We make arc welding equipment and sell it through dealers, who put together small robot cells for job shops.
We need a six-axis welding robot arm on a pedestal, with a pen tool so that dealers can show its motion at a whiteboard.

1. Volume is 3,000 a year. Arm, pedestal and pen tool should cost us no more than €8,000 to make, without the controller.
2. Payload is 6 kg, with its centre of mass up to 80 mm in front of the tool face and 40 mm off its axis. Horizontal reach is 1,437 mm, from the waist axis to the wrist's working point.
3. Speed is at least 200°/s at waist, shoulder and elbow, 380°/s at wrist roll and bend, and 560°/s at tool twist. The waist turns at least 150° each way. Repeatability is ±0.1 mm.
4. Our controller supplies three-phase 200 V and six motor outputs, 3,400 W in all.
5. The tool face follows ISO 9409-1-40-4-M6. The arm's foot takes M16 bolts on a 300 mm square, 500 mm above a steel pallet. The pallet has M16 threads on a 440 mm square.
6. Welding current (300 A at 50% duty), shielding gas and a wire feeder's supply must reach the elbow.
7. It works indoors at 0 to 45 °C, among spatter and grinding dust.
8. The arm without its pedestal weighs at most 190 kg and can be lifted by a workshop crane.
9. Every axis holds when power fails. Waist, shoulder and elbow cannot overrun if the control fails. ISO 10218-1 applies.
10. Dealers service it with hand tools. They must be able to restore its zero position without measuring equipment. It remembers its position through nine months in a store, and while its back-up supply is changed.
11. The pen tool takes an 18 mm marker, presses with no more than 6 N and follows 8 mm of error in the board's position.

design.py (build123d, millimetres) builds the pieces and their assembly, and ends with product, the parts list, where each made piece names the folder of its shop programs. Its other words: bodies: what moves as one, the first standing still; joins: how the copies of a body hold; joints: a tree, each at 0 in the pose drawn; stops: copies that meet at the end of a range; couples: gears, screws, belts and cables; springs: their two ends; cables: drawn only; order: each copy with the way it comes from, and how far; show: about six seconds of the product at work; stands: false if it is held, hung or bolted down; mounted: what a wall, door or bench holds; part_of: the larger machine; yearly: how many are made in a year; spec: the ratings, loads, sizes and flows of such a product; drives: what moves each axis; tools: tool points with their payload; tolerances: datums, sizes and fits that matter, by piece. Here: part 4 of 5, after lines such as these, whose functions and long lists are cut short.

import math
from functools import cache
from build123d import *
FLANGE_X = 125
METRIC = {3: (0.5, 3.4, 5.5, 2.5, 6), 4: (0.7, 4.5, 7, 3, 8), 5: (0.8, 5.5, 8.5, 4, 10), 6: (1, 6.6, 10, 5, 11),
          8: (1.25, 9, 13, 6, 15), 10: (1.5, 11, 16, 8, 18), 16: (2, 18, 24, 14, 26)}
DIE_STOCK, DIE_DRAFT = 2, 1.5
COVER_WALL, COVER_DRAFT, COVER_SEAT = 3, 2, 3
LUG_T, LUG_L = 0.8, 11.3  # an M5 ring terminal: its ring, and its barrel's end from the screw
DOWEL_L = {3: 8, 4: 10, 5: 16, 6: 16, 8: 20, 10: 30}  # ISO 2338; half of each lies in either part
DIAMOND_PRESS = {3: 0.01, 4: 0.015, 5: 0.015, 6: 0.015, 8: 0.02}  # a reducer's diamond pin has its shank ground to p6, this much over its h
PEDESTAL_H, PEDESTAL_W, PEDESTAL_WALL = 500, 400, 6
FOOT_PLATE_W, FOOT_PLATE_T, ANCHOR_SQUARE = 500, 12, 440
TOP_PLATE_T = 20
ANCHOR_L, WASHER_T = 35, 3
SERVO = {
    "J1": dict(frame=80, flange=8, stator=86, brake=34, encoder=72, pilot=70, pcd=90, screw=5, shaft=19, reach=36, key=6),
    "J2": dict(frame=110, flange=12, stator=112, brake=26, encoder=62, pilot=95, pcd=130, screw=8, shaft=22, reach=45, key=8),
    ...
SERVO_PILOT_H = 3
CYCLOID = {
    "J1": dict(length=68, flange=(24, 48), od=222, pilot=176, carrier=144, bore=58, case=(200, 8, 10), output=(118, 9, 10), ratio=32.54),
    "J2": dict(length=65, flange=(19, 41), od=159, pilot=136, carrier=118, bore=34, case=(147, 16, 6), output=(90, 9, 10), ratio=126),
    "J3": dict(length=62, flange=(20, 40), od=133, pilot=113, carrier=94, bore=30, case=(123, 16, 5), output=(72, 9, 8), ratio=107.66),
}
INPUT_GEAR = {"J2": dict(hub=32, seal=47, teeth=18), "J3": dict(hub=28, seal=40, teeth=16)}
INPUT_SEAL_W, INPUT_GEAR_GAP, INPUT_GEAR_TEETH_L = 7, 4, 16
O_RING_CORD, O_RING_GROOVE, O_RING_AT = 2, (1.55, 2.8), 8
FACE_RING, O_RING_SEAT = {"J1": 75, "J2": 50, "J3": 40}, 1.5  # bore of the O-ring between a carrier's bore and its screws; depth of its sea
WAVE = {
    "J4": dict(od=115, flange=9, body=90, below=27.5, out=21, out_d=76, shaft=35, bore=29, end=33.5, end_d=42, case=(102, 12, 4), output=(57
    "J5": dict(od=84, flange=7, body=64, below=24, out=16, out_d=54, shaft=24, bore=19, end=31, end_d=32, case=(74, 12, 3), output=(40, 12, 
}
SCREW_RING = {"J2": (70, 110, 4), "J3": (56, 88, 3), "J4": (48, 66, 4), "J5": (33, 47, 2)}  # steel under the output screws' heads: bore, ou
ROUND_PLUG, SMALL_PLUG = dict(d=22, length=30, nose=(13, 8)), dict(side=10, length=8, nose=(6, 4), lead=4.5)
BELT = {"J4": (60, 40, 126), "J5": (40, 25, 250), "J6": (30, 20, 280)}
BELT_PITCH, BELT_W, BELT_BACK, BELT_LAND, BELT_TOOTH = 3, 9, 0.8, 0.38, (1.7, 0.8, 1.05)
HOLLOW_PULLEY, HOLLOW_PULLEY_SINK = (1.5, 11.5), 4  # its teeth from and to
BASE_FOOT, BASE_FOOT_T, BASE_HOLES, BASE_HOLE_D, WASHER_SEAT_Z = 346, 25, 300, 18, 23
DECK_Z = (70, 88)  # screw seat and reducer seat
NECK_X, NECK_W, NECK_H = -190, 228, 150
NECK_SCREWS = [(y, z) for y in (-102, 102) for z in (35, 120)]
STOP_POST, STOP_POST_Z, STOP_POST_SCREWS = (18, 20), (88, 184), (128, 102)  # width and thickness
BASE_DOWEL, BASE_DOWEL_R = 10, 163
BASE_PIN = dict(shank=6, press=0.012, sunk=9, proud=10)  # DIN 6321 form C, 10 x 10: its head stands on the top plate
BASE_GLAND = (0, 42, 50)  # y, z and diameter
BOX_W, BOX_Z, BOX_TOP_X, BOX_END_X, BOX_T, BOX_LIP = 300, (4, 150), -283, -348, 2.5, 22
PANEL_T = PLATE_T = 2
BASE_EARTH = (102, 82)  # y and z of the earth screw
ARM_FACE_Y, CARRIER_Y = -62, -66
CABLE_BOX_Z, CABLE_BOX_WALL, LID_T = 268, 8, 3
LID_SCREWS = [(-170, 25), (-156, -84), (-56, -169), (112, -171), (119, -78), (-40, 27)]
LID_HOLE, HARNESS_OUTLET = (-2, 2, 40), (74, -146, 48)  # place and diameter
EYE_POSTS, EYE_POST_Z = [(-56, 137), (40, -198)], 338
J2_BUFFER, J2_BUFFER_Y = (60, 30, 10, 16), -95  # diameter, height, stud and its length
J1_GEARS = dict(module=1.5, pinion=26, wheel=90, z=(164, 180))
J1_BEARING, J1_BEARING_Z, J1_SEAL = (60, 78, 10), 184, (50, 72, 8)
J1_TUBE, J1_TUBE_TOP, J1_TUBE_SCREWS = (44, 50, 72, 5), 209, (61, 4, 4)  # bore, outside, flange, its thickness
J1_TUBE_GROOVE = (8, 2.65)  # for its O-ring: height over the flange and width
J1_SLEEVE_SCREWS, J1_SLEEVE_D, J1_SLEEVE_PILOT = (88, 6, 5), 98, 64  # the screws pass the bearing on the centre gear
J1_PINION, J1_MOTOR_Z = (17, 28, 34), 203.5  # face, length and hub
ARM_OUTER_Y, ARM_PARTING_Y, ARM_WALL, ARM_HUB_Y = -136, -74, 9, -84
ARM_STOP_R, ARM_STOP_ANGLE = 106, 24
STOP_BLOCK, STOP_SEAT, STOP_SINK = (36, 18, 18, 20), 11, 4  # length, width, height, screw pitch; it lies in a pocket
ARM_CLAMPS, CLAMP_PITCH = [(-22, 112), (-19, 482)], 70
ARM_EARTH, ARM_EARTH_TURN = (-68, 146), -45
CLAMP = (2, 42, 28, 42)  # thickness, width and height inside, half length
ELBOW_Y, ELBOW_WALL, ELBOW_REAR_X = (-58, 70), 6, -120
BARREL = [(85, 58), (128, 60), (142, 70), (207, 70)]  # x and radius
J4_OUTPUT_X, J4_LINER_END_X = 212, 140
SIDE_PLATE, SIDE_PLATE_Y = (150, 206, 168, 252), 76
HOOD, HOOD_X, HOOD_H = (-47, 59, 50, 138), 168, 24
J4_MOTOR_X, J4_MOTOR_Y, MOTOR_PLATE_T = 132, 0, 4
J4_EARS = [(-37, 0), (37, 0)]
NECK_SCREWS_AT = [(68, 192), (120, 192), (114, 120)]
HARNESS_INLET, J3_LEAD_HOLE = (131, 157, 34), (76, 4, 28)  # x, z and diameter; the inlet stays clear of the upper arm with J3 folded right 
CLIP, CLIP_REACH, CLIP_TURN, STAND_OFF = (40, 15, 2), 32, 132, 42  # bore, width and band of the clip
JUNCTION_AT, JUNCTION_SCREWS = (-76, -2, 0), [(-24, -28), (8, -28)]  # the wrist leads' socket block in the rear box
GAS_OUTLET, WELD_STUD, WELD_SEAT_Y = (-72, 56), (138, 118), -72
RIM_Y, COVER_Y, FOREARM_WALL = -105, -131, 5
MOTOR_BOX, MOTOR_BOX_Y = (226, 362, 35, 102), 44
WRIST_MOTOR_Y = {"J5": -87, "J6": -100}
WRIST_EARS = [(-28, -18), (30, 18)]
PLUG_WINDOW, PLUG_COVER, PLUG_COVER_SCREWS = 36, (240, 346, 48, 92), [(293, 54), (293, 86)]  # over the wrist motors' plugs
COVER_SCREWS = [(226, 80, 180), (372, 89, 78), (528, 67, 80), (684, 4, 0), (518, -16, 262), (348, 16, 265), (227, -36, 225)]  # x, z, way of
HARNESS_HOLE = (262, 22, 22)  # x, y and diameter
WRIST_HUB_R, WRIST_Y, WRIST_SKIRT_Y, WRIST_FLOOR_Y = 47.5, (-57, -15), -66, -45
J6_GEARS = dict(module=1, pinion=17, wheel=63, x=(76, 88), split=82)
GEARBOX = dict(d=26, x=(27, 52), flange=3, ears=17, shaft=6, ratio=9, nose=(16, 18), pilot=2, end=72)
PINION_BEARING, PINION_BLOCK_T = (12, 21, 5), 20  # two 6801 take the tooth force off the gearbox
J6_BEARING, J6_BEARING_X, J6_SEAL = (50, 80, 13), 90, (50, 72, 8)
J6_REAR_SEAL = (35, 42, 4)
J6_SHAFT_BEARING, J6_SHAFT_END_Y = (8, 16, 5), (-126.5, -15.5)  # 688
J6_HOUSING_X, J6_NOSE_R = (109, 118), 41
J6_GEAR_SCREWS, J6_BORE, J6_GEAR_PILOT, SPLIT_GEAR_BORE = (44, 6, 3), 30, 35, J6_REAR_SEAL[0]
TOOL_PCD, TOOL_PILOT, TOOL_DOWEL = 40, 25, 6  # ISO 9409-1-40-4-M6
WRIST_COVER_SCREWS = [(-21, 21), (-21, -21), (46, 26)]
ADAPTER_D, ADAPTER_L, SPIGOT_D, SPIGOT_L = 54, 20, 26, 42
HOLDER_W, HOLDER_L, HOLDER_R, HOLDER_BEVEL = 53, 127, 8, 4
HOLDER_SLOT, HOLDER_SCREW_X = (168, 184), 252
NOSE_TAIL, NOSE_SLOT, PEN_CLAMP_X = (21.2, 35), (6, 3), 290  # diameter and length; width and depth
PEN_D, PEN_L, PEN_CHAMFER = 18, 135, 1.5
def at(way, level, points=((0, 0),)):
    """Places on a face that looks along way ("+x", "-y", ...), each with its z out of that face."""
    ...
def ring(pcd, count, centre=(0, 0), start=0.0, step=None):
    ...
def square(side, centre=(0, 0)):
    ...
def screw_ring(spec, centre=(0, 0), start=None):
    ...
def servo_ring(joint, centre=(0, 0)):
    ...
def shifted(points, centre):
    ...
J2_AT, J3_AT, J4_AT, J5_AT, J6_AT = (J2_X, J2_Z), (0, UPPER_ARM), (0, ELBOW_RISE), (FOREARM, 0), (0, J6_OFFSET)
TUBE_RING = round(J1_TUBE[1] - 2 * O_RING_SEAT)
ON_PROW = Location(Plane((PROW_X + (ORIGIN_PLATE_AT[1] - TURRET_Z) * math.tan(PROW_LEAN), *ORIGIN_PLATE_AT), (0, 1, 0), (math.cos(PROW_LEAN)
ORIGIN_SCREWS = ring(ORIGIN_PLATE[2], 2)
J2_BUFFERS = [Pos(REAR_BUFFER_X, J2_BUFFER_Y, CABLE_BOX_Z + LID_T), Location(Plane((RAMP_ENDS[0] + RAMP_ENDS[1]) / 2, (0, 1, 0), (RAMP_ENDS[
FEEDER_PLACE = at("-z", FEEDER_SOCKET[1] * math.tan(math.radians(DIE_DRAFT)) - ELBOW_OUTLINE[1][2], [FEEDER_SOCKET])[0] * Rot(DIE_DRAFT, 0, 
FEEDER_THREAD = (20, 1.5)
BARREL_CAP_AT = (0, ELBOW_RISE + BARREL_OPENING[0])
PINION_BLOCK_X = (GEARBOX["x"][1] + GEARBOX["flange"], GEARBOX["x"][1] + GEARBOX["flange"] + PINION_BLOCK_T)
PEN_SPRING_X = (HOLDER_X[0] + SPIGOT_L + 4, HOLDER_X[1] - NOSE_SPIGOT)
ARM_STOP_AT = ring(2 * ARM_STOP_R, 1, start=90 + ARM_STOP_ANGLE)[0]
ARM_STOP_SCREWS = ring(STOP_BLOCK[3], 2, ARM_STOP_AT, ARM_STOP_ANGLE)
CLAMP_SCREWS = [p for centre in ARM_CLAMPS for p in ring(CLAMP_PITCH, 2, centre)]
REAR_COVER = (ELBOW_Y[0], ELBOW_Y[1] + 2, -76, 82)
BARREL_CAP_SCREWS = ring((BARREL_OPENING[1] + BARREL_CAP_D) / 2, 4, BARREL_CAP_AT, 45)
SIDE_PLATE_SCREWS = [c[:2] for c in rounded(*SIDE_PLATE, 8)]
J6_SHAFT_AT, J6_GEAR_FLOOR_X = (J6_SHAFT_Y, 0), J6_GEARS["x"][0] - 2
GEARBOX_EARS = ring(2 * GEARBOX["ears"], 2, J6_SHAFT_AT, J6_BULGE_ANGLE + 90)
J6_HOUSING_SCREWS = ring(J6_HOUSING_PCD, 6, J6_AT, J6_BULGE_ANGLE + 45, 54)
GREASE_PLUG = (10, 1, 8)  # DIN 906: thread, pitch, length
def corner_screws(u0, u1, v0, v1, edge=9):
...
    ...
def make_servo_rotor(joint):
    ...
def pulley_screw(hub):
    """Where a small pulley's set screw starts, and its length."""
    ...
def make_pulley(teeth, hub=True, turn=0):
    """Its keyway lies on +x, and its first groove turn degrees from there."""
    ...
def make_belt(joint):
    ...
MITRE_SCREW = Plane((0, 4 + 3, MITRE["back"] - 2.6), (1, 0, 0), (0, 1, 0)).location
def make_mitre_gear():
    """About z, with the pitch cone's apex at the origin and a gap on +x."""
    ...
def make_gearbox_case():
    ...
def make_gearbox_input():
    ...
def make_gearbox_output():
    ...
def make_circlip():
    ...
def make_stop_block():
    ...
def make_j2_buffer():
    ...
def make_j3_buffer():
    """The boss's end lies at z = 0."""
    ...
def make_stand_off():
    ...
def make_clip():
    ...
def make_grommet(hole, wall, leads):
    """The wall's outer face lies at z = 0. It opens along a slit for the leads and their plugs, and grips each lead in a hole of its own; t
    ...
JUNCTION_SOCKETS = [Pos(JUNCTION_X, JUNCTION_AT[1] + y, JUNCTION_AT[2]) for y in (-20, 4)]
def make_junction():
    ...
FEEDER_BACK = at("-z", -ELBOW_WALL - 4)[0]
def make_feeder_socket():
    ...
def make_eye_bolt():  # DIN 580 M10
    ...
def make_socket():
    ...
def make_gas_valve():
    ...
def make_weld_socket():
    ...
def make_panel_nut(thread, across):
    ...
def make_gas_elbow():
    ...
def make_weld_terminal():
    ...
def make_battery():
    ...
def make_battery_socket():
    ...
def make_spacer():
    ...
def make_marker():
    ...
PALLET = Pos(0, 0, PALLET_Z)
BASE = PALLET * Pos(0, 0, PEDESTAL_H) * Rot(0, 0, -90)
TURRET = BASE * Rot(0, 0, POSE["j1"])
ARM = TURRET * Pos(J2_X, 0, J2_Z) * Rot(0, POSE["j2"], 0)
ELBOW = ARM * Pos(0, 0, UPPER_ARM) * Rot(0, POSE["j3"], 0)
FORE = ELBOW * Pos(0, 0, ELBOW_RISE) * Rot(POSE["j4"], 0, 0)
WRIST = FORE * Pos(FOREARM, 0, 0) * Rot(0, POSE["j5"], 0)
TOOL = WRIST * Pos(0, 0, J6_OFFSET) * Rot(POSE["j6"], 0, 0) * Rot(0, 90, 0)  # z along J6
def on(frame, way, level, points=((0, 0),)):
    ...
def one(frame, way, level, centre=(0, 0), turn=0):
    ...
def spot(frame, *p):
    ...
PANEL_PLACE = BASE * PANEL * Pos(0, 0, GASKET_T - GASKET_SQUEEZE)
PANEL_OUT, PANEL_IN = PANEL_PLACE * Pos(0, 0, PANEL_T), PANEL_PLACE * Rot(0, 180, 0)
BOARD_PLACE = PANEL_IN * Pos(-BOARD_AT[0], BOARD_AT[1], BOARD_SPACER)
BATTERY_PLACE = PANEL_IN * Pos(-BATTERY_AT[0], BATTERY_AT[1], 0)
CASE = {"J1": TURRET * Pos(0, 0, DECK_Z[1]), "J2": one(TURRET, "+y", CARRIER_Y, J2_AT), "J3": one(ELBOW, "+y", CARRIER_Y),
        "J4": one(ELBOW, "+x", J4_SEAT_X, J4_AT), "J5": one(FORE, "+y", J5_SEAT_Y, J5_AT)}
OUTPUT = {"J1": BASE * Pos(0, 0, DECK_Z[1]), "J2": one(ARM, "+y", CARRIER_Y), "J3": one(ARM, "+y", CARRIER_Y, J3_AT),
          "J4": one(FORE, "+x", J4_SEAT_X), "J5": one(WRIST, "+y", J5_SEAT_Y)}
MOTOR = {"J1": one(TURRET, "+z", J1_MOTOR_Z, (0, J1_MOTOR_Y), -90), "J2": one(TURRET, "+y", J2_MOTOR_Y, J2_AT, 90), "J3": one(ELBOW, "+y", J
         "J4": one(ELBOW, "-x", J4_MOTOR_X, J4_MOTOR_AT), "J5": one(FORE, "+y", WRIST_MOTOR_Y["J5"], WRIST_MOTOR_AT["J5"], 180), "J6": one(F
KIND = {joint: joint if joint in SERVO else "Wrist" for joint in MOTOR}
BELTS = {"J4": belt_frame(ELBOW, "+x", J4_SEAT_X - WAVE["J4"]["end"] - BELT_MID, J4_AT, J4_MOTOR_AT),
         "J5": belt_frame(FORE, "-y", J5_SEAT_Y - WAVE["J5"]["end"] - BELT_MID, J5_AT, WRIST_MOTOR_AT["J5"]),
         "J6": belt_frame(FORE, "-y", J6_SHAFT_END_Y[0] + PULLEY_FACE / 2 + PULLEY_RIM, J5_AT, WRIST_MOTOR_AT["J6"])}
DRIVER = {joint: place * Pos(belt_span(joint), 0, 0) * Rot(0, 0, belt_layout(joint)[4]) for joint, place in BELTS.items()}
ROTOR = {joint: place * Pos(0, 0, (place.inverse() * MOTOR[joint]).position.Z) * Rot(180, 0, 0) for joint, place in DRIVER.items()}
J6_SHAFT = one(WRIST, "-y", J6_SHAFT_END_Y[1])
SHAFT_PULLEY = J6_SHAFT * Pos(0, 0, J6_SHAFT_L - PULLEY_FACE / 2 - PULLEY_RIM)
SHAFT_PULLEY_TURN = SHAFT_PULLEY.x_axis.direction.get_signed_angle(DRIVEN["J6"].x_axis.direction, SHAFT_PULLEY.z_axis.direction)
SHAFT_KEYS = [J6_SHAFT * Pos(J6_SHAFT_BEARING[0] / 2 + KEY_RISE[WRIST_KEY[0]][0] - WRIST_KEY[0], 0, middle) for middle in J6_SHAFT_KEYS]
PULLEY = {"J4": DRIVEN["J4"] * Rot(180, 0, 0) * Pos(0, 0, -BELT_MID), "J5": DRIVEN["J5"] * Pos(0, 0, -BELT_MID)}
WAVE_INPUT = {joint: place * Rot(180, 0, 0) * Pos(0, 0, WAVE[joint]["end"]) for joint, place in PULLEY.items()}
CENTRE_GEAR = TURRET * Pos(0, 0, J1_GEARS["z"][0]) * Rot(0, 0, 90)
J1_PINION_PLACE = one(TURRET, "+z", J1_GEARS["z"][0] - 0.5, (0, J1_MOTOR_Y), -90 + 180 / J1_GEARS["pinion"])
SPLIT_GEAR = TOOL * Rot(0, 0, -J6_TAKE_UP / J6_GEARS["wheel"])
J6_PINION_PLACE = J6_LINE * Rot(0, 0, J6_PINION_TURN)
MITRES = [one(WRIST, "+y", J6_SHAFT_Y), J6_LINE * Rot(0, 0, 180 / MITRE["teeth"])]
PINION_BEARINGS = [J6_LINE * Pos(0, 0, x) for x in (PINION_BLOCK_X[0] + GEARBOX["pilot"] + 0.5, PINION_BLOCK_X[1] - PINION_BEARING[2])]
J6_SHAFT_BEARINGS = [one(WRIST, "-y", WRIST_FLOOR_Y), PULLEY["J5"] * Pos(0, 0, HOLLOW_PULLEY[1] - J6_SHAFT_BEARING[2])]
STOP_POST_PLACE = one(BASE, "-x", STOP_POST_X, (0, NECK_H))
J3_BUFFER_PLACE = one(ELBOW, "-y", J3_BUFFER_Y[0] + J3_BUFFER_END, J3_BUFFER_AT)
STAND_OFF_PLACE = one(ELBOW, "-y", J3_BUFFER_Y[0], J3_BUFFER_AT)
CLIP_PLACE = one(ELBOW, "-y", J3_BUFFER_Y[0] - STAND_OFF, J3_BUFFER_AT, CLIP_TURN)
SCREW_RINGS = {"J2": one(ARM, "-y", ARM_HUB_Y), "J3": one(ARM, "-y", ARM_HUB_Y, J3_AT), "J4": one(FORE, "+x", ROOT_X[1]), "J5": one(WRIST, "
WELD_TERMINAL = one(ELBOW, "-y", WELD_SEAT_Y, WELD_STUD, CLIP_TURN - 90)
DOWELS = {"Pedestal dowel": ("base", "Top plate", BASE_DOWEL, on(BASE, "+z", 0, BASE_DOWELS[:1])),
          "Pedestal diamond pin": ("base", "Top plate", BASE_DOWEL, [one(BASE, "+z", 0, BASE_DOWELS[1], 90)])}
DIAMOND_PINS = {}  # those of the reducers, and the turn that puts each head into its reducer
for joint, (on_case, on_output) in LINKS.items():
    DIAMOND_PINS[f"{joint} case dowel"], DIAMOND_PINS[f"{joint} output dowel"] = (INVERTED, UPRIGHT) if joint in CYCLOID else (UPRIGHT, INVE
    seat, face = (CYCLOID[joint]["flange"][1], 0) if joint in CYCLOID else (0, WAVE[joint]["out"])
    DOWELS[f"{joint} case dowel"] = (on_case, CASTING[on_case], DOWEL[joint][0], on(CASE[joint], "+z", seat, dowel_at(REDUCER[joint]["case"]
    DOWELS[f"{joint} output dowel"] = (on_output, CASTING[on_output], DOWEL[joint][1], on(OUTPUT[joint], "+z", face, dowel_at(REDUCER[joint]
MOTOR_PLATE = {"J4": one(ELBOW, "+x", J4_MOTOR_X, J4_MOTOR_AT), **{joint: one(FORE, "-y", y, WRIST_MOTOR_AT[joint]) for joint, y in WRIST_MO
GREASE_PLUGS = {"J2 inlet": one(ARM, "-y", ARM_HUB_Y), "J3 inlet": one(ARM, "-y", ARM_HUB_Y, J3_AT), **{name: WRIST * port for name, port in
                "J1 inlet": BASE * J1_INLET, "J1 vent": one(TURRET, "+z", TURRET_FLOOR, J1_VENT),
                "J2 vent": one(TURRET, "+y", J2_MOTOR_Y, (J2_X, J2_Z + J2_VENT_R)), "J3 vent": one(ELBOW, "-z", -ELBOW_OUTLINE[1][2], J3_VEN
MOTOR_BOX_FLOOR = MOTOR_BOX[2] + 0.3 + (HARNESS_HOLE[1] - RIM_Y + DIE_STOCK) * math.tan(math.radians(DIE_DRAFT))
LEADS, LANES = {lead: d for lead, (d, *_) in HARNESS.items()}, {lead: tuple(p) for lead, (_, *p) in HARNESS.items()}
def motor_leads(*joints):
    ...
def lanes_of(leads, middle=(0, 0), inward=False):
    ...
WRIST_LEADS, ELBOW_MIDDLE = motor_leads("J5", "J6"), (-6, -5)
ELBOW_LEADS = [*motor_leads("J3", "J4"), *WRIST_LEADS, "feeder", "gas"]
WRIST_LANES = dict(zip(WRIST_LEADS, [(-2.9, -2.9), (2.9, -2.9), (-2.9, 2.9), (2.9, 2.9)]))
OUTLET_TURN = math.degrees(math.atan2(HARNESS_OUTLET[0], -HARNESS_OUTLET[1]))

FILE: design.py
# Grommets: the body that carries them, the piece that they sit in, hole, wall, place, and the leads that they hold
GROMMETS = {"Base grommet": ("base", "Connector box", BASE_GLAND[2], BOX_T, one(BASE, "-x", NECK_X - BOX_T, BASE_GLAND, 90), lanes_of(LEADS, inward=True)),
            "Harness grommet": ("turret", "Turret lid", HARNESS_OUTLET[2], LID_T, one(TURRET, "+z", CABLE_BOX_Z + LID_T, HARNESS_OUTLET, OUTLET_TURN), lanes_of([*ELBOW_LEADS, "earth", "weld 1", "weld 2"])),
            "Motor lead grommet": ("turret", "Turret lid", LID_HOLE[2], LID_T, one(TURRET, "+z", CABLE_BOX_Z + LID_T, LID_HOLE), lanes_of(motor_leads("J1", "J2"), (-2, 7))),
            "Elbow grommet": ("elbow", "Elbow housing", HARNESS_INLET[2], ELBOW_WALL, one(ELBOW, "-y", ELBOW_Y[0], HARNESS_INLET, -45), lanes_of(ELBOW_LEADS, ELBOW_MIDDLE, inward=True)),
            "J3 lead grommet": ("elbow", "Elbow housing", J3_LEAD_HOLE[2], ELBOW_WALL, one(ELBOW, "+y", ELBOW_Y[1], J3_LEAD_HOLE), {"J3 power": (3, -2), "J3 encoder": (-3, 4)}),
            "Forearm grommet": ("forearm", "Forearm", HARNESS_HOLE[2], FOREARM_WALL, one(FORE, "-z", MOTOR_BOX_FLOOR, HARNESS_HOLE) * Rot(DIE_DRAFT, 0, 0), WRIST_LANES)}
# Plugs: their kind, the body that carries them, the piece that they latch into, and place
MOTOR_BODY = {"J1": "turret", "J2": "turret", "J3": "elbow", "J4": "elbow", "J5": "forearm", "J6": "forearm"}
PLUGS = {lead: (plug, body, f"{joint} servo encoder", MOTOR[joint] * place) for joint, body in MOTOR_BODY.items() for lead, (plug, place) in zip(motor_leads(joint), motor_sockets(joint))}
PLUGS |= {"Wrist power": (ROUND_PLUG, "elbow", "Wrist junction", ELBOW * JUNCTION_SOCKETS[0]), "Wrist encoder": (ROUND_PLUG, "elbow", "Wrist junction", ELBOW * JUNCTION_SOCKETS[1]),
          "feeder": (ROUND_PLUG, "elbow", "Feeder socket", ELBOW * FEEDER_PLACE * FEEDER_BACK)}
PLUG_KINDS = {"Round plug": (ROUND_PLUG, "power"), "Round encoder plug": (ROUND_PLUG, "encoder"), "Round feeder plug": (ROUND_PLUG, "feeder"),
              "Small plug": (SMALL_PLUG, "encoder"), "Small power plug": (SMALL_PLUG, "power")}
PLUG_LEADS = {name: [lead for lead, (plug, *_) in PLUGS.items() if plug is kind and lead.endswith(circuit)] for name, (kind, circuit) in PLUG_KINDS.items()}
EARTH_LUGS = [one(BASE, "-x", NECK_X - BOX_T, BASE_EARTH, 180), one(ARM, "-y", ARM_OUTER_Y, ARM_EARTH, ARM_EARTH_TURN)]
GAS_FITTING = one(ELBOW, "+y", ELBOW_Y[1], GAS_OUTLET, 160)
CLINCH_NUTS = on(BASE * PANEL, "-z", -BOX_T, PANEL_SCREWS) + on(PANEL_PLACE, "-z", 0, SOCKET_HOLES)
SET_SCREWS = {"J1 set screw": (5, 6, 2.5, J1_PINION_PLACE * at("+y", SERVO["J1"]["shaft"] / 2 + 6, [(0, J1_PINION[1] - 5)])[0]),
              **{f"{joint} set screw": (4, 4, 2, place * pulley_screw(True)[0]) for joint, place in DRIVER.items()},
              "Shaft pulley set screw": (4, 4, 2, SHAFT_PULLEY * pulley_screw(False)[0]), "Pen clamp screw": (4, 6, 2, one(TOOL, "+y", PEN_D / 2 + 6, (0, PEN_CLAMP_X))),
              "Shaft mitre set screw": (3, 3, 1.5, MITRES[0] * MITRE_SCREW), "Gearbox mitre set screw": (3, 3, 1.5, MITRES[1] * MITRE_SCREW)}

# Socket cap screws: the body that carries them, thread, length, places. Those on reducers, gears and stops are grade 12.9, tightened to 30 kN (M10), 20 kN (M8)
# or the grade's own figure. Those of the four PC-ABS covers and of the battery's ABS case have a nylon patch, go in dry, and are tightened to 0.2 N m over the patch's drag.
# All others and all set screws, but for the earth screws, go in with medium thread lock.
SCREWS = {
    "Mounting bolt": ("base", 16, 45, on(BASE, "+z", WASHER_SEAT_Z + 3, square(BASE_HOLES))),
    "J1 carrier screw": ("base", 10, 35, on(BASE, "-z", DECK_Z[0], screw_ring(CYCLOID["J1"]["output"]))),
    "Cable tube screw": ("base", 4, 12, on(BASE, "-z", DECK_Z[0] - J1_TUBE[3], screw_ring(J1_TUBE_SCREWS))),
    "J1 stop screw": ("base", 6, 25, on(BASE, "-x", NECK_X + 6.5, [(0, z) for z in STOP_POST_SCREWS])),
    "Box screw": ("base", 6, 12, on(BASE, "-x", NECK_X - BOX_T, NECK_SCREWS)),
    "Base earth screw": ("base", 5, 12, on(EARTH_LUGS[0], "+z", LUG_T)),
    "Panel screw": ("base", 4, 10, on(PANEL_OUT, "+z", 0, PANEL_SCREWS)),
    "Socket screw": ("base", 4, 10, on(PANEL_OUT, "+z", 4, SOCKET_HOLES)),
    "Spacer screw": ("base", 3, 5, on(PANEL_OUT, "+z", 0, shifted(BOARD_HOLES, BOARD_AT))),
    "Board screw": ("base", 3, 5, on(BOARD_PLACE, "+z", BOARD[2], BOARD_HOLES)),
    "Battery screw": ("base", 3, 8, on(PANEL_OUT, "+z", 0, shifted(BATTERY_SCREWS, BATTERY_AT))),
    "J1 case screw": ("turret", 10, 40, on(CASE["J1"], "-z", CYCLOID["J1"]["flange"][0], screw_ring(CYCLOID["J1"]["case"]))),
    "Centre gear screw": ("J1 centre gear", 5, 16, on(CENTRE_GEAR, "+z", J1_GEARS["z"][1] - J1_GEARS["z"][0] - 5.5, screw_ring(J1_SLEEVE_SCREWS))),
    "J1 motor screw": ("turret", 5, 16, on(MOTOR["J1"], "+z", SERVO["J1"]["flange"], servo_ring("J1"))),
    "Lid screw": ("turret", 4, 10, on(TURRET, "+z", CABLE_BOX_Z + LID_T, LID_SCREWS)),
    "Origin plate screw": ("turret", 4, 8, on(TURRET * ON_PROW, "+z", PLATE_T, ORIGIN_SCREWS)),
    "J2 case screw": ("turret", 6, 35, on(CASE["J2"], "-z", CYCLOID["J2"]["flange"][0], screw_ring(CYCLOID["J2"]["case"]))),
    "J2 motor screw": ("turret", 8, 25, on(MOTOR["J2"], "+z", SERVO["J2"]["flange"], servo_ring("J2"))),
    "J2 gear screw": ("J2 rotor", 6, 25, on(CASE["J2"], "-z", input_gear_levels("J2")[1] - 12)),
    "J2 carrier screw": ("upper arm", 10, 40, on(SCREW_RINGS["J2"], "+z", SCREW_RING["J2"][2], screw_ring(CYCLOID["J2"]["output"]))),
    "J2 stop screw": ("upper arm", 5, 20, on(ARM, "+y", ARM_FACE_Y - STOP_SINK + STOP_SEAT, ARM_STOP_SCREWS)),
    "Clamp screw": ("upper arm", 5, 10, on(ARM, "-y", ARM_OUTER_Y - CLAMP[0], CLAMP_SCREWS)),
    "Arm earth screw": ("upper arm", 5, 10, on(EARTH_LUGS[1], "+z", LUG_T)),
    "J3 carrier screw": ("upper arm", 8, 35, on(SCREW_RINGS["J3"], "+z", SCREW_RING["J3"][2], screw_ring(CYCLOID["J3"]["output"]))),
    "J3 case screw": ("elbow", 5, 30, on(CASE["J3"], "-z", CYCLOID["J3"]["flange"][0], screw_ring(CYCLOID["J3"]["case"]))),
    "J3 motor screw": ("elbow", 5, 16, on(MOTOR["J3"], "+z", SERVO["J3"]["flange"], servo_ring("J3"))),
    "J3 gear screw": ("J3 rotor", 6, 25, on(CASE["J3"], "-z", input_gear_levels("J3")[1] - 12)),
    "J4 case screw": ("elbow", 4, 16, on(CASE["J4"], "+z", WAVE["J4"]["flange"], screw_ring(WAVE["J4"]["case"]))),
    "J4 pulley screw": ("J4 input", 3, 12, on(PULLEY["J4"], "+z", HOLLOW_PULLEY[1] - HOLLOW_PULLEY_SINK, screw_ring(WAVE["J4"]["input"]))),
    "J4 motor screw": ("elbow", 4, 10, on(MOTOR["J4"], "+z", SERVO["J4"]["flange"], servo_ring("J4"))),
    "J4 plate screw": ("elbow", 4, 10, on(MOTOR_PLATE["J4"], "+z", MOTOR_PLATE_T, J4_EARS)),
    "Hood screw": ("elbow", 4, 10, on(ELBOW, "+x", HOOD_X + COVER_SEAT, corner_screws(*HOOD))),
    "Rear cover screw": ("elbow", 4, 10, on(ELBOW, "-x", ELBOW_REAR_X - COVER_SEAT, corner_screws(*REAR_COVER, 11))),
    "Neck cover screw": ("elbow", 4, 10, on(ELBOW, "+y", ELBOW_Y[1] + 1 + COVER_SEAT, NECK_SCREWS_AT)),
    "Barrel cap screw": ("elbow", 4, 8, on(ELBOW, "-x", BARREL[0][0] - PLATE_T, BARREL_CAP_SCREWS)),
    "Side plate screw": ("elbow", 4, 8, on(ELBOW, "+y", SIDE_PLATE_Y + PLATE_T, SIDE_PLATE_SCREWS)),
    "Junction screw": ("elbow", 4, 12, on(ELBOW, "-x", JUNCTION_AT[0] - 5, JUNCTION_SCREWS)),
    "Clip screw": ("elbow", 8, 16, on(CLIP_PLACE, "+z", 2 * CLIP[2])),
    "J4 output screw": ("forearm", 4, 25, on(SCREW_RINGS["J4"], "+z", SCREW_RING["J4"][2], screw_ring(WAVE["J4"]["output"]))),
    "Plug cover screw": ("forearm", 4, 8, on(FORE, "+y", MOTOR_BOX_Y + PLATE_T, PLUG_COVER_SCREWS)),
    "J5 case screw": ("forearm", 3, 14, on(CASE["J5"], "+z", WAVE["J5"]["flange"], screw_ring(WAVE["J5"]["case"]))),
    "J5 pulley screw": ("J5 input", 3, 12, on(PULLEY["J5"], "+z", HOLLOW_PULLEY[1] - HOLLOW_PULLEY_SINK, screw_ring(WAVE["J5"]["input"]))),
    **{f"{joint} motor screw": ("forearm", 4, 10, on(MOTOR_PLATE[joint], "-z", -SERVO["Wrist"]["flange"], servo_ring("Wrist"))) for joint in WRIST_MOTOR_Y},
    **{f"{joint} plate screw": ("forearm", 4, 12, on(MOTOR_PLATE[joint], "+z", MOTOR_PLATE_T, WRIST_EARS)) for joint in WRIST_MOTOR_Y},
    "Forearm cover screw": ("forearm", 4, 10, on(FORE, "-y", RIM_Y - COVER_SEAT, COVER_SCREWS)),
    "J5 output screw": ("wrist", 3, 16, on(SCREW_RINGS["J5"], "+z", SCREW_RING["J5"][2], screw_ring(WAVE["J5"]["output"]))),
    "Gearbox screw": ("wrist", 3, 30, on(WRIST, "+x", PINION_BLOCK_X[1], GEARBOX_EARS)),
    "J6 housing screw": ("wrist", 3, 25, on(WRIST, "+x", J6_HOUSING_X[0], J6_HOUSING_SCREWS)),
    "Wrist cover screw": ("wrist", 3, 8, on(WRIST, "+y", WRIST_Y[1] + PLATE_T, WRIST_COVER_SCREWS)),
    "J6 gear screw": ("flange", 3, 20, on(TOOL, "-z", J6_GEARS["x"][0] + 3, screw_ring(J6_GEAR_SCREWS))),
    "Adapter screw": ("flange", 6, 20, on(TOOL, "+z", FLANGE_X + ADAPTER_L - 7, ring(TOOL_PCD, 4, start=45))),
    "Holder screw": ("flange", 5, 16, on(TOOL, "-y", 5.5 - HOLDER_W / 2, [(0, z) for z in HOLDER_SLOT])),
    "Pen stop screw": ("flange", 5, 14, on(TOOL, "-y", -HOLDER_W / 2, [(0, HOLDER_SCREW_X)])),
}


def screws(name):
    _, m, length, places = SCREWS[name]
    return [place * make_screw(m, length) for place in places]


def grommet(name):
    *_, hole, wall, place, leads = GROMMETS[name]
    return place * make_grommet(hole, wall, leads)


def dowels(name):
    *_, d, places = DOWELS[name]
    half = DOWEL_L[d] / 2
    if name == "Pedestal diamond pin":
        pin = make_diamond_pin(d, **BASE_PIN)
    elif name in DIAMOND_PINS:
        pin = DIAMOND_PINS[name] * make_diamond_pin(d, d, DIAMOND_PRESS[d], half, half)
    else:
        pin = Pos(0, 0, -half) * make_dowel(d)
    return [place * pin for place in places]


def face_ring(joint):
    return OUTPUT[joint] * Pos(0, 0, -O_RING_SEAT / 2) * make_o_ring(FACE_RING[joint])


def set_screw(name):
    *size, place = SET_SCREWS[name]
    return place * make_set_screw(*size)


if __name__ == "__main__":
    wall, washer, clamp, spacer, socket = make_pedestal_wall(), make_ring(17, 30, WASHER_T), make_saddle_clamp(), make_spacer(), make_socket()
    anchor, plug, mitre, wrist_plate = make_anchor_bolt(), make_set_screw(GREASE_PLUG[0], GREASE_PLUG[2], 5), make_mitre_gear(), make_wrist_motor_plate()
    nut, lug, box_end, bush, eye, buffer, key = make_clinch_nut(), make_earth_lug(), make_box_end(), make_j1_bush(), make_eye_bolt(), make_j2_buffer(), make_key()
    round_plug, small_plug, small_power_plug = make_round_plug("power"), make_small_plug("encoder"), make_small_plug("power")
    pinion_outer, pinion_inner = make_bearing_ring(PINION_BEARING, True), make_bearing_ring(PINION_BEARING, False)
    small_outer, small_inner = make_bearing_ring(J6_SHAFT_BEARING, True), make_bearing_ring(J6_SHAFT_BEARING, False)
    corner = PALLET * Pos(-PEDESTAL_W / 2, PEDESTAL_WALL - PEDESTAL_W / 2, FOOT_PLATE_T) * Rot(90, 0, 0)
    assembly = Compound(children=[
        PALLET * make_foot_plate(),  # Foot plate-1
        *[Rot(0, 0, turn) * corner * wall for turn in (0, 90, 180, 270)],  # Pedestal wall
        PALLET * Pos(0, 0, PEDESTAL_H - TOP_PLATE_T) * make_top_plate(),  # Top plate-1
        *[place * washer for place in on(PALLET, "+z", FOOT_PLATE_T, square(ANCHOR_SQUARE))],  # Anchor washer
        *[place * anchor for place in on(PALLET, "+z", FOOT_PLATE_T + WASHER_T, square(ANCHOR_SQUARE))],  # Anchor bolt
        BASE * make_base(),  # Base-1
        *[place * washer for place in on(BASE, "+z", WASHER_SEAT_Z, square(BASE_HOLES))],  # Mounting washer
        STOP_POST_PLACE * make_stop_post(),  # Stop post-1
        BASE * make_connector_box(),  # Connector box-1
        *[one(BASE, "-y", y) * box_end for y in (BOX_W / 2, BOX_T - BOX_W / 2)],  # Box end
        BASE * PANEL * make_panel_gasket(),  # Panel gasket-1
        PANEL_PLACE * make_connector_panel(),  # Connector panel-1
        *[place * nut for place in CLINCH_NUTS],  # Clinch nut
        *[place * lug for place in EARTH_LUGS],  # Earth lug
        PANEL_OUT * Pos(*SOCKETS["power"]) * socket,  # Power socket-1
        PANEL_OUT * Pos(*SOCKETS["control"]) * socket,  # Control socket-1
        PANEL_OUT * Pos(*GAS_INLET) * make_gas_valve(),  # Gas valve-1
        PANEL_IN * Pos(-GAS_INLET[0], GAS_INLET[1]) * make_panel_nut(12, 17),  # Gas valve nut-1

        PANEL_OUT * Pos(*WELD_INLET) * make_weld_socket(),  # Welding socket-1
        PANEL_IN * Pos(-WELD_INLET[0], WELD_INLET[1]) * make_panel_nut(24, 30),  # Welding socket nut-1
        *[place * spacer for place in on(BOARD_PLACE, "+z", -BOARD_SPACER, BOARD_HOLES)],  # Board spacer
        BOARD_PLACE * make_battery_board(),  # Battery board-1
        BATTERY_PLACE * make_battery(),  # Encoder battery-1
        *[place * make_battery_socket() for place in on(BOARD_PLACE, "+z", BOARD[2], BATTERY_SOCKETS)],  # Battery socket
        BASE * Pos(0, 0, DECK_Z[0]) * make_j1_cable_tube(),  # J1 cable tube-1
        *[place * bush for place in (one(BASE, "+z", J1_TUBE_TOP), one(BASE, "-z", DECK_Z[0] - J1_TUBE[3]))],  # J1 cable bush
        BASE * Pos(0, 0, DECK_Z[0] + J1_TUBE_GROOVE[0] + J1_TUBE_GROOVE[1] / 2) * make_o_ring(TUBE_RING),  # Cable tube O-ring-1
        face_ring("J1"),  # J1 face O-ring-1
        face_ring("J2"),  # J2 face O-ring-1
        face_ring("J3"),  # J3 face O-ring-1
        OUTPUT["J1"] * make_cycloid_carrier("J1"),  # J1 reducer carrier-1
        CASE["J1"] * make_cycloid_case("J1"),  # J1 reducer case-1
        CASE["J1"] * Rot(0, 0, 90) * make_j1_sleeve(),  # J1 reducer input-1
        CASE["J1"] * Pos(0, 0, CYCLOID["J1"]["flange"][1] + O_RING_AT) * make_o_ring(o_ring_bore("J1")),  # J1 O-ring-1
        CENTRE_GEAR * make_centre_gear(),  # Centre gear-1
        TURRET * Pos(0, 0, J1_BEARING_Z) * make_bearing_ring(J1_BEARING, True),  # J1 bearing outer ring-1
        TURRET * Pos(0, 0, J1_BEARING_Z) * make_bearing_ring(J1_BEARING, False),  # J1 bearing inner ring-1
        one(TURRET, "-z", J1_BEARING_Z + J1_BEARING[2] + J1_SEAL[2] + 1) * make_seal(*J1_SEAL),  # J1 seal-1
        TURRET * make_turret(),  # Turret-1
        TURRET * Pos(0, 0, CABLE_BOX_Z) * make_turret_lid(),  # Turret lid-1
        TURRET * ON_PROW * make_origin_plate(),  # Origin plate-1
        *[TURRET * place * buffer for place in J2_BUFFERS],  # J2 buffer
        grommet("Base grommet"),  # Base grommet-1
        grommet("Harness grommet"),  # Harness grommet-1
        grommet("Motor lead grommet"),  # Motor lead grommet-1
        grommet("Elbow grommet"),  # Elbow grommet-1
        grommet("J3 lead grommet"),  # J3 lead grommet-1
        grommet("Forearm grommet"),  # Forearm grommet-1
        *[one(TURRET, "+z", EYE_POST_Z, post, -15) * eye for post in EYE_POSTS],  # Eye bolt
        *[PLUGS[lead][3] * round_plug for lead in PLUG_LEADS["Round plug"]],  # Round plug
        PLUGS["Wrist encoder"][3] * make_round_plug("encoder"),  # Round encoder plug-1
        PLUGS["feeder"][3] * make_round_plug("feeder"),  # Round feeder plug-1
        *[PLUGS[lead][3] * small_plug for lead in PLUG_LEADS["Small plug"]],  # Small plug
        *[PLUGS[lead][3] * small_power_plug for lead in PLUG_LEADS["Small power plug"]],  # Small power plug
        J1_PINION_PLACE * make_j1_pinion(),  # J1 pinion-1
        MOTOR["J1"] * make_servo_stator("J1"),  # J1 servo stator-1
        MOTOR["J1"] * make_servo_brake("J1"),  # J1 servo brake-1
        MOTOR["J1"] * make_servo_encoder("J1"),  # J1 servo encoder-1
        MOTOR["J1"] * Rot(0, 0, 180 / J1_GEARS["pinion"]) * make_servo_rotor("J1"),  # J1 servo rotor-1
        MOTOR["J2"] * make_servo_stator("J2"),  # J2 servo stator-1
        MOTOR["J2"] * make_servo_brake("J2"),  # J2 servo brake-1
        MOTOR["J2"] * make_servo_encoder("J2"),  # J2 servo encoder-1
        MOTOR["J2"] * make_servo_rotor("J2"),  # J2 servo rotor-1
        MOTOR["J3"] * make_servo_stator("J3"),  # J3 servo stator-1
        MOTOR["J3"] * make_servo_brake("J3"),  # J3 servo brake-1
        MOTOR["J3"] * make_servo_encoder("J3"),  # J3 servo encoder-1
        MOTOR["J3"] * make_servo_rotor("J3"),  # J3 servo rotor-1
        MOTOR["J4"] * make_servo_stator("J4"),  # J4 servo stator-1
        MOTOR["J4"] * make_servo_brake("J4"),  # J4 servo brake-1
        MOTOR["J4"] * make_servo_encoder("J4"),  # J4 servo encoder-1
        ROTOR["J4"] * make_servo_rotor("J4"),  # J4 servo rotor-1
        MOTOR["J5"] * make_servo_stator("Wrist"),  # J5 servo stator-1
        MOTOR["J5"] * make_servo_brake("Wrist"),  # J5 servo brake-1
        MOTOR["J5"] * make_servo_encoder("J5"),  # J5 servo encoder-1
        ROTOR["J5"] * make_servo_rotor("Wrist"),  # J5 servo rotor-1
        MOTOR["J6"] * make_servo_stator("Wrist"),  # J6 servo stator-1
        MOTOR["J6"] * make_servo_brake("Wrist"),  # J6 servo brake-1
        MOTOR["J6"] * make_servo_encoder("J6"),  # J6 servo encoder-1
        ROTOR["J6"] * make_servo_rotor("Wrist"),  # J6 servo rotor-1
        CASE["J2"] * make_cycloid_case("J2"),  # J2 reducer case-1
        OUTPUT["J2"] * make_cycloid_carrier("J2"),  # J2 reducer carrier-1
        CASE["J2"] * Rot(0, 0, 90) * make_input_gear("J2"),  # J2 reducer input-1
        CASE["J2"] * Pos(0, 0, CYCLOID["J2"]["flange"][1] + O_RING_AT) * make_o_ring(o_ring_bore("J2")),  # J2 O-ring-1
        one(MOTOR["J2"], "-z", -SERVO_PILOT_H - 1.5) * make_seal(INPUT_GEAR["J2"]["hub"], INPUT_GEAR["J2"]["seal"], INPUT_SEAL_W),  # J2 seal-1
        ARM * make_upper_arm(),  # Upper arm-1
        one(ARM, "+y", ARM_FACE_Y - STOP_SINK, ARM_STOP_AT, -ARM_STOP_ANGLE) * make_stop_block(),  # Stop block-1
        SCREW_RINGS["J2"] * make_screw_ring("J2"),  # J2 screw ring-1
        SCREW_RINGS["J3"] * make_screw_ring("J3"),  # J3 screw ring-1
        SCREW_RINGS["J4"] * make_screw_ring("J4"),  # J4 screw ring-1
        SCREW_RINGS["J5"] * make_screw_ring("J5"),  # J5 screw ring-1
        *[place * plug for place in GREASE_PLUGS.values()],  # Grease plug
        *[place * clamp for place in on(ARM, "-y", ARM_OUTER_Y, ARM_CLAMPS)],  # Saddle clamp
        CASE["J3"] * make_cycloid_case("J3"),  # J3 reducer case-1
        OUTPUT["J3"] * make_cycloid_carrier("J3"),  # J3 reducer carrier-1
        CASE["J3"] * Rot(0, 0, 90) * make_input_gear("J3"),  # J3 reducer input-1
        CASE["J3"] * Pos(0, 0, CYCLOID["J3"]["flange"][1] + O_RING_AT) * make_o_ring(o_ring_bore("J3")),  # J3 O-ring-1
        one(MOTOR["J3"], "-z", -SERVO_PILOT_H - 1.5) * make_seal(INPUT_GEAR["J3"]["hub"], INPUT_GEAR["J3"]["seal"], INPUT_SEAL_W),  # J3 seal-1
        ELBOW * make_elbow(),  # Elbow housing-1
        ELBOW * make_rear_cover(),  # Rear cover-1
        ELBOW * make_neck_cover(),  # Neck cover-1
        ELBOW * make_hood(),  # Motor hood-1
        one(ELBOW, "-x", BARREL[0][0], BARREL_CAP_AT) * make_barrel_cap(),  # Barrel cap-1
        one(ELBOW, "-y", SIDE_PLATE_Y + PLATE_T) * make_side_plate(),  # Side plate-1
        GAS_FITTING * make_gas_elbow(),  # Gas fitting-1
        WELD_TERMINAL * make_weld_terminal(),  # Welding terminal-1
        J3_BUFFER_PLACE * make_j3_buffer(),  # J3 buffer-1
        STAND_OFF_PLACE * make_stand_off(),  # Clip stand-off-1
        CLIP_PLACE * make_clip(),  # Harness clip-1
        ELBOW * make_junction(),  # Wrist junction-1
        ELBOW * FEEDER_PLACE * make_feeder_socket(),  # Feeder socket-1
        CASE["J4"] * make_wave_housing("J4"),  # J4 reducer housing-1
        OUTPUT["J4"] * make_wave_output("J4"),  # J4 reducer output-1
        WAVE_INPUT["J4"] * make_wave_input("J4"),  # J4 reducer input-1
        PULLEY["J4"] * make_j4_pulley(),  # J4 pulley-1
        DRIVER["J4"] * make_pulley(BELT["J4"][1]),  # J4 motor pulley-1
        BELTS["J4"] * make_belt("J4"),  # J4 belt-1
        MOTOR_PLATE["J4"] * make_j4_motor_plate(),  # J4 motor plate-1
        FORE * make_forearm(),  # Forearm-1
        FORE * make_forearm_cover(),  # Forearm cover-1
        one(FORE, "-y", MOTOR_BOX_Y + PLATE_T) * make_plug_cover(),  # Plug cover-1
        one(FORE, "+x", J4_LINER_END_X) * make_j4_liner(),  # J4 liner-1
        *[MOTOR_PLATE[joint] * wrist_plate for joint in ("J5", "J6")],  # Wrist motor plate
        CASE["J5"] * make_wave_housing("J5"),  # J5 reducer housing-1
        OUTPUT["J5"] * make_wave_output("J5"),  # J5 reducer output-1
        WAVE_INPUT["J5"] * make_wave_input("J5"),  # J5 reducer input-1
        PULLEY["J5"] * make_j5_pulley(),  # J5 pulley-1
        DRIVER["J5"] * make_pulley(BELT["J5"][1]),  # J5 motor pulley-1
        BELTS["J5"] * make_belt("J5"),  # J5 belt-1
        SHAFT_PULLEY * make_pulley(BELT["J6"][0], hub=False, turn=SHAFT_PULLEY_TURN),  # J6 shaft pulley-1
        DRIVER["J6"] * make_pulley(BELT["J6"][1]),  # J6 motor pulley-1
        BELTS["J6"] * make_belt("J6"),  # J6 belt-1
        J6_SHAFT * make_j6_shaft(),  # J6 shaft-1
        *[place * key for place in SHAFT_KEYS],  # Shaft key
        one(WRIST, "+y", WRIST_FLOOR_Y + CIRCLIP_T) * make_mitre_spacer(),  # Mitre spacer-1
        one(WRIST, "+y", WRIST_FLOOR_Y) * make_circlip(),  # Circlip-1
        *[place * small_outer for place in J6_SHAFT_BEARINGS],  # Shaft bearing outer ring
        *[place * small_inner for place in J6_SHAFT_BEARINGS],  # Shaft bearing inner ring
        *[place * mitre for place in MITRES],  # Mitre gear
        WRIST * make_wrist(),  # Wrist body-1
        one(WRIST, "-y", WRIST_Y[1] + PLATE_T) * make_wrist_cover(),  # Wrist cover-1
        WRIST * make_gearbox_case(),  # J6 gearbox case-1
        MITRES[1] * make_gearbox_input(),  # J6 gearbox input-1
        J6_PINION_PLACE * make_gearbox_output(),  # J6 gearbox output-1
        J6_PINION_PLACE * make_j6_pinion(),  # J6 pinion-1
        one(WRIST, "+x", PINION_BLOCK_X[0]) * make_pinion_block(),  # Pinion block-1
        *[place * pinion_outer for place in PINION_BEARINGS],  # Pinion bearing outer ring
        *[place * pinion_inner for place in PINION_BEARINGS],  # Pinion bearing inner ring
        WRIST * make_j6_housing(),  # J6 housing-1
        one(WRIST, "+x", J6_BEARING_X, J6_AT) * make_bearing_ring(J6_BEARING, True),  # J6 bearing outer ring-1
        one(WRIST, "+x", J6_BEARING_X, J6_AT) * make_bearing_ring(J6_BEARING, False),  # J6 bearing inner ring-1
        one(WRIST, "-x", J6_HOUSING_X[1] - 2, J6_AT) * make_seal(*J6_SEAL),  # J6 seal-1
        one(WRIST, "+x", J6_GEAR_FLOOR_X - J6_REAR_SEAL[2], J6_AT) * make_seal(*J6_REAR_SEAL),  # J6 rear seal-1
        TOOL * make_j6_gear(),  # J6 gear-1
        SPLIT_GEAR * make_j6_split_gear(),  # J6 split gear-1
        TOOL * make_tool_flange(),  # Tool flange-1
        TOOL * Pos(TOOL_PCD / 2, 0, FLANGE_X - 6) * bought(revolved((0, 0), (TOOL_DOWEL, 0, 0.6), (TOOL_DOWEL, 12, 0.6), (0, 12))),  # Tool dowel-1
        TOOL * make_tool_adapter(),  # Tool adapter-1
        TOOL * make_pen_holder(),  # Pen holder-1
        TOOL * make_pen_nose(),  # Pen nose-1
        TOOL * Pos(0, 0, PEN_SPRING_X[0]) * make_pen_spring(),  # Pen spring-1
        TOOL * make_marker(),  # Marker-1
        *dowels("Pedestal dowel"),  # Pedestal dowel
        *dowels("Pedestal diamond pin"),  # Pedestal diamond pin
        *dowels("J1 case dowel"),  # J1 case dowel
        *dowels("J1 output dowel"),  # J1 output dowel
        *dowels("J2 case dowel"),  # J2 case dowel
        *dowels("J2 output dowel"),  # J2 output dowel
        *dowels("J3 case dowel"),  # J3 case dowel
        *dowels("J3 output dowel"),  # J3 output dowel
        *dowels("J4 case dowel"),  # J4 case dowel
        *dowels("J4 output dowel"),  # J4 output dowel
        *dowels("J5 case dowel"),  # J5 case dowel
        *dowels("J5 output dowel"),  # J5 output dowel
        *screws("Mounting bolt"),  # Mounting bolt
        *screws("J1 carrier screw"),  # J1 carrier screw
        *screws("Cable tube screw"),  # Cable tube screw
        *screws("J1 stop screw"),  # J1 stop screw
        *screws("Box screw"),  # Box screw
        *screws("Base earth screw"),  # Base earth screw
        *screws("Panel screw"),  # Panel screw
        *screws("Socket screw"),  # Socket screw
        *screws("Spacer screw"),  # Spacer screw
        *screws("Board screw"),  # Board screw
        *screws("Battery screw"),  # Battery screw
        *screws("J1 case screw"),  # J1 case screw
        *screws("Centre gear screw"),  # Centre gear screw
        *screws("J1 motor screw"),  # J1 motor screw
        *screws("Lid screw"),  # Lid screw
        *screws("J2 case screw"),  # J2 case screw
        *screws("J2 motor screw"),  # J2 motor screw
        *screws("J2 gear screw"),  # J2 gear screw
        *screws("J2 carrier screw"),  # J2 carrier screw
        *screws("J2 stop screw"),  # J2 stop screw
        *screws("Clamp screw"),  # Clamp screw
        *screws("Arm earth screw"),  # Arm earth screw
        *screws("J3 carrier screw"),  # J3 carrier screw
        *screws("J3 case screw"),  # J3 case screw
        *screws("J3 motor screw"),  # J3 motor screw
        *screws("J3 gear screw"),  # J3 gear screw
        *screws("J4 case screw"),  # J4 case screw
        *screws("J4 pulley screw"),  # J4 pulley screw
        *screws("J4 motor screw"),  # J4 motor screw
        *screws("J4 plate screw"),  # J4 plate screw
        *screws("Hood screw"),  # Hood screw
        *screws("Rear cover screw"),  # Rear cover screw
        *screws("Neck cover screw"),  # Neck cover screw
        *screws("Barrel cap screw"),  # Barrel cap screw
        *screws("Side plate screw"),  # Side plate screw
        *screws("J4 output screw"),  # J4 output screw
        *screws("J5 case screw"),  # J5 case screw
        *screws("J5 pulley screw"),  # J5 pulley screw
        *screws("J5 motor screw"),  # J5 motor screw
        *screws("J6 motor screw"),  # J6 motor screw
        *screws("J5 plate screw"),  # J5 plate screw
        *screws("J6 plate screw"),  # J6 plate screw
        *screws("Forearm cover screw"),  # Forearm cover screw
        *screws("J5 output screw"),  # J5 output screw
        *screws("Gearbox screw"),  # Gearbox screw
        *screws("J6 housing screw"),  # J6 housing screw
        *screws("Wrist cover screw"),  # Wrist cover screw
        *screws("J6 gear screw"),  # J6 gear screw
        *screws("Adapter screw"),  # Adapter screw
        *screws("Holder screw"),  # Holder screw
        *screws("Pen stop screw"),  # Pen stop screw
        *screws("Origin plate screw"),  # Origin plate screw
        *screws("Junction screw"),  # Junction screw
        *screws("Clip screw"),  # Clip screw
        *screws("Plug cover screw"),  # Plug cover screw
        set_screw("Pen clamp screw"),  # Pen clamp screw-1
        set_screw("J1 set screw"),  # J1 set screw-1
        set_screw("J4 set screw"),  # J4 set screw-1
        set_screw("J5 set screw"),  # J5 set screw-1
        set_screw("J6 set screw"),  # J6 set screw-1
        set_screw("Shaft pulley set screw"),  # Shaft pulley set screw-1
        set_screw("Shaft mitre set screw"),  # Shaft mitre set screw-1
        set_screw("Gearbox mitre set screw"),  # Gearbox mitre set screw-1
    ])


# ================================================================ the list of pieces
IRON_GREY, LIGHT_GREY, BLUE, BLACK = "#4a4c52 paint", "#c9c9c6 paint", "#0f4aa8 paint", "#17181a paint"
COVER_GREY, GEAR_STEEL = "#c9c9c6 plastic", "case-hardening steel 16MnCr5"


def threads(places, m, depth, pitch=None, male=False):
    ends = [(spot(place, 0, 0, 0), spot(place, 0, 0, -depth)) for place in places]
    return [{"male": male, "d": m, "pitch": pitch or METRIC[m][0], "from": a, "to": b} for a, b in ends]


def unit(name, material, finish, grams, *tapped_holes):
    return {"bought": name, "material": material, "finish": finish, "grams": grams, **({"threads": sum(tapped_holes, [])} if tapped_holes else {})}


MADE = {
    "Foot plate": ("mild steel S235", BLUE), "Pedestal wall": ("mild steel S235", BLUE), "Top plate": ("mild steel S235", BLUE),
    "Base": ("cast iron", IRON_GREY), "Connector box": ("steel DC01", IRON_GREY), "Connector panel": ("steel DC01", IRON_GREY), "Battery board": ("FR4", "green plastic"),
    "J1 cable tube": ("steel C45", "steel"), "Centre gear": (GEAR_STEEL, "steel"), "J1 pinion": (GEAR_STEEL, "steel"),
    "Turret": ("cast iron", IRON_GREY), "Turret lid": ("steel DC01", IRON_GREY), "Upper arm": ("aluminium A356", LIGHT_GREY), "Saddle clamp": ("steel DC01", "zinc steel"),
    "Elbow housing": ("aluminium A356", LIGHT_GREY), "Rear cover": ("PC-ABS", COVER_GREY), "Neck cover": ("PC-ABS", COVER_GREY), "Motor hood": ("PC-ABS", COVER_GREY),
    "Barrel cap": ("aluminium 5052-H32", LIGHT_GREY), "Side plate": ("aluminium 5052-H32", LIGHT_GREY), "J4 pulley": ("aluminium 6061-T6", "aluminium"),
    "J4 motor plate": ("mild steel S235", "zinc steel"), "Forearm": ("aluminium A356", LIGHT_GREY), "Forearm cover": ("PC-ABS", COVER_GREY), "J4 liner": ("acetal (POM)", "black plastic"),
    "Wrist motor plate": ("mild steel S235", "zinc steel"), "J5 pulley": ("aluminium 6061-T6", "aluminium"), "J6 shaft": ("steel C45", "steel"),
    "Wrist body": ("aluminium A356", LIGHT_GREY), "Wrist cover": ("aluminium 5052-H32", LIGHT_GREY), "J6 pinion": (GEAR_STEEL, "steel"),
    "J6 housing": ("aluminium A356", LIGHT_GREY), "J6 gear": (GEAR_STEEL, "steel"), "Tool flange": ("steel C45", "steel"),
    "Tool adapter": ("aluminium 6061-T6", "aluminium"), "Pen holder": ("aluminium 6063-T6", BLACK), "Pen nose": ("acetal (POM)", "black plastic"), "Pen spring": ("spring steel", "steel"),
    "Stop post": ("mild steel S235", "zinc steel"), "Box end": ("steel DC01", IRON_GREY), "Panel gasket": ("rubber", "black rubber"), "J1 cable bush": ("acetal (POM)", "black plastic"),
    "Origin plate": ("steel DC01", "zinc steel"), **{f"{joint} screw ring": ("steel C45", "zinc steel") for joint in SCREW_RING}, "Plug cover": ("aluminium 5052-H32", LIGHT_GREY),
    "Mitre spacer": ("steel C45", "steel"), "Pinion block": ("steel C45", "steel"), "J6 split gear": (GEAR_STEEL, "steel"),
}
pieces = {name: {"folder": name.lower().replace(" ", "_"), "material": material, "finish": finish} for name, (material, finish) in MADE.items()}

# Servos: watts, rated and peak torque, grams, and the colours of the body and the encoder's cover. Each is rated at 3,000 rpm;
# at their axes' top speeds they turn 4,220, 4,730, 4,040, 5,310, 5,670 and 5,240 rpm.
SERVO_DATA = {"J1": (1000, 3.18, 9.55, 3400, BLACK, LIGHT_GREY), "J2": (1300, 4.14, 12.4, 6500, BLACK, BLACK), "J3": (750, 2.39, 7.16, 3000, LIGHT_GREY, LIGHT_GREY),
              "J4": (150, 0.48, 1.43, 1200, BLACK, BLACK), "J5": (100, 0.32, 0.95, 650, BLACK, BLACK), "J6": (100, 0.32, 0.95, 650, BLACK, BLACK)}
SERVO_SHARE = {"stator": 0.55, "brake": 0.18, "encoder": 0.07, "rotor": 0.2}
for joint, (watts, rated, peak, grams, colour, cap) in SERVO_DATA.items():
    name = f"AC servo motor {joint}, 200 V {watts} W, {rated} N m, peak {peak} N m, {5000 if watts > 400 else 6000} rpm at most, 24 V spring brake, absolute encoder, oil seal, keyed shaft, frame {SERVO[KIND[joint]]['frame']}"
    for part, share in SERVO_SHARE.items():
        shaft_end = [threads(at("-z", -SERVO[joint]["reach"]), 6, 16)] if part == "rotor" and joint in INPUT_GEAR else []
        pieces[f"{joint} servo {part}"] = unit(name, "steel", {"encoder": cap, "rotor": "steel"}.get(part, colour), round(grams * share), *shaft_end)

for joint, (rated, case, carrier, sun) in {"J1": (490, 6900, 7330, 370), "J2": (412, 2400, 3650, 250), "J3": (245, 1500, 2130, 170)}.items():
    reducer = CYCLOID[joint]
    name = f"cycloidal reducer {joint}, {reducer['ratio']} to 1, {rated} N m, {reducer['od']} mm, with its own main bearings"
    sleeve = [threads(at("+z", J1_GEARS["z"][0] - DECK_Z[1], screw_ring(J1_SLEEVE_SCREWS)), J1_SLEEVE_SCREWS[2], 7.9)] if joint == "J1" else []
    pieces[f"{joint} reducer case"] = unit(name, "steel", "blackened steel", case)
    pieces[f"{joint} reducer carrier"] = unit(name, "steel", "steel", carrier, threads(at("-z", 0, screw_ring(reducer["output"])), reducer["output"][2], 2.2 * reducer["output"][2]))
    pieces[f"{joint} reducer input"] = unit(name, "steel", "steel", sun, *sleeve)
    pieces[f"{joint} O-ring"] = {"bought": f"ORING {o_ring_bore(joint)}x{O_RING_CORD}", "material": "rubber NBR"}
    pieces[f"{joint} face O-ring"] = {"bought": f"ORING {FACE_RING[joint]}x{O_RING_CORD}", "material": "rubber NBR"}

for joint, (size, rated, tilting, housing, output, hollow_shaft) in {"J4": (25, 39, 258, 1400, 500, 145), "J5": (17, 16, 124, 540, 180, 80)}.items():
    wave = WAVE[joint]
    name = f"flat hollow-shaft strain wave gear with crossed roller bearing, size {size}, ratio {wave['ratio']}, {rated} N m rated, {tilting} N m tilting moment"
    pieces[f"{joint} reducer housing"] = unit(name, "steel", "steel", housing)
    pieces[f"{joint} reducer output"] = unit(name, "steel", "steel", output, threads(at("+z", wave["out"], screw_ring(wave["output"])), wave["output"][2], 2.5 * wave["output"][2]))
    pieces[f"{joint} reducer input"] = unit(name, "steel", "steel", hollow_shaft, threads(at("-z", -wave["end"], screw_ring(wave["input"])), wave["input"][2], 5.5))

for joint, (large, small, teeth) in BELT.items():
    pieces[f"{joint} belt"] = unit(f"timing belt round-tooth 3 mm, {BELT_W} wide, endless, {teeth * BELT_PITCH} long, {teeth} teeth", "rubber", "black rubber", round(teeth / 14))
    pieces[f"{joint} motor pulley"] = unit(f"timing pulley HTD 3M, {small} teeth, {BELT_W} mm belt, bore 8 with keyway", "aluminium", "aluminium", small, threads([pulley_screw(True)[0]], 4, 4))

for joint, gear in INPUT_GEAR.items():
    pieces[f"{joint} seal"] = unit(f"rotary shaft seal {gear['hub']} x {gear['seal']} x {INPUT_SEAL_W}, type A, nbr", "rubber NBR", "black rubber", 9)

GEARBOX_NAME = f"precision planetary gearbox {GEARBOX['d']} mm, {GEARBOX['ratio']} to 1, backlash 5 arcmin, 2.5 N m, peak 4.5 N m, keyed input and output shafts"
THIN_BEARING, ROLLER_BEARING = "thin section bearing 60 x 78 x 10, radial, 11.4 kN", "crossed roller ring bearing RB 5013, 50 x 80 x 13"
pieces.update({
    "Anchor washer": {"bought": "ISO7089 M16"}, "Anchor bolt": {"bought": f"ISO4017 M16x{ANCHOR_L}", "hosted": True}, "Mounting washer": {"bought": "ISO7089 M16"},
    **{name: unit(f"split multi-cable grommet with strain relief for a {d} mm hole, {len(leads)} leads, {wall} mm panel", "rubber NBR", "black rubber", round(d * d / 130))
       for name, (*_, d, wall, _, leads) in GROMMETS.items()},

    **{name: {"bought": f"diamond locating pin {d} x {DOWEL_L[d]}, shank p6, head f6, hardened and ground", "material": "steel", "finish": "steel"}
       for name, (*_, d, _) in DOWELS.items() if name in DIAMOND_PINS},
    "Pedestal dowel": {"bought": f"ISO2338 {BASE_DOWEL}x{DOWEL_L[BASE_DOWEL]}"},
    "Pedestal diamond pin": {"bought": f"DIN 6321 form C diamond locating pin {BASE_DOWEL} x {BASE_PIN['proud']}, shank n6, hardened and ground", "material": "steel", "finish": "steel"},
    "Round plug": unit("keyed push-pull circular plug, 22 mm, power coding, crimp contacts: 6 poles 30 A or 17 poles 7 A", "PA6-GF30", "black plastic", 22),
    "Round encoder plug": unit("keyed push-pull circular plug, 22 mm, encoder coding, crimp contacts: 17 poles 7 A", "PA6-GF30", "black plastic", 22),
    "Round feeder plug": unit("keyed push-pull circular plug, 22 mm, feeder coding, crimp contacts: 17 poles 7 A", "PA6-GF30", "black plastic", 22),
    "Small plug": unit("keyed latching servo plug, angled, 10 mm, encoder coding, 7 poles 5 A", "PA6-GF30", "black plastic", 2),
    "Small power plug": unit("keyed latching servo plug, angled, 10 mm, power coding, 7 poles 5 A", "PA6-GF30", "black plastic", 2),
    "Wrist junction": unit("junction block with two keyed 17-pole sockets, power and encoder coding, 250 V 7 A, moulded on its leads", "PA6-GF30", "black plastic", 60),
    "Feeder socket": unit("bulkhead coupler for a wire feeder, 17 poles 7 A, M20x1.5, keyed, feeder coding", "brass", "steel", 30, threads(at("+z", 0), FEEDER_THREAD[0], ELBOW_WALL + 4, FEEDER_THREAD[1], male=True)),
    "J2 buffer": unit("stop buffer 60 x 30, polyurethane 90 Shore A on a steel plate, stud M10", "polyurethane", "black rubber", 150, threads(at("+z", 0), J2_BUFFER[2], J2_BUFFER[3], male=True)),
    "J3 buffer": unit("buffer cap 60 x 32 x 36, polyurethane 90 Shore A with a steel washer", "polyurethane", "black rubber", 110),
    "Clip stand-off": unit(f"hexagon stand-off M8 x {STAND_OFF}, male and female, steel, zinc-plated", "steel", "zinc steel", 105, threads(at("+z", 0), 8, 20, male=True), threads(at("+z", STAND_OFF), 8, 16)),
    "Harness clip": unit(f"P-clip {CLIP[0]} mm, band {CLIP[1]} wide, rubber-lined steel, M8", "steel", "zinc steel", 25),
    "Shaft key": unit("round-ended parallel key, 2 x 2 x 8, to DIN 6885 form A, steel C45", "steel C45", "steel", 0.24),
    "Pinion bearing outer ring": {"bought": "BEARING 6801"}, "Pinion bearing inner ring": {"bought": "BEARING 6801"},
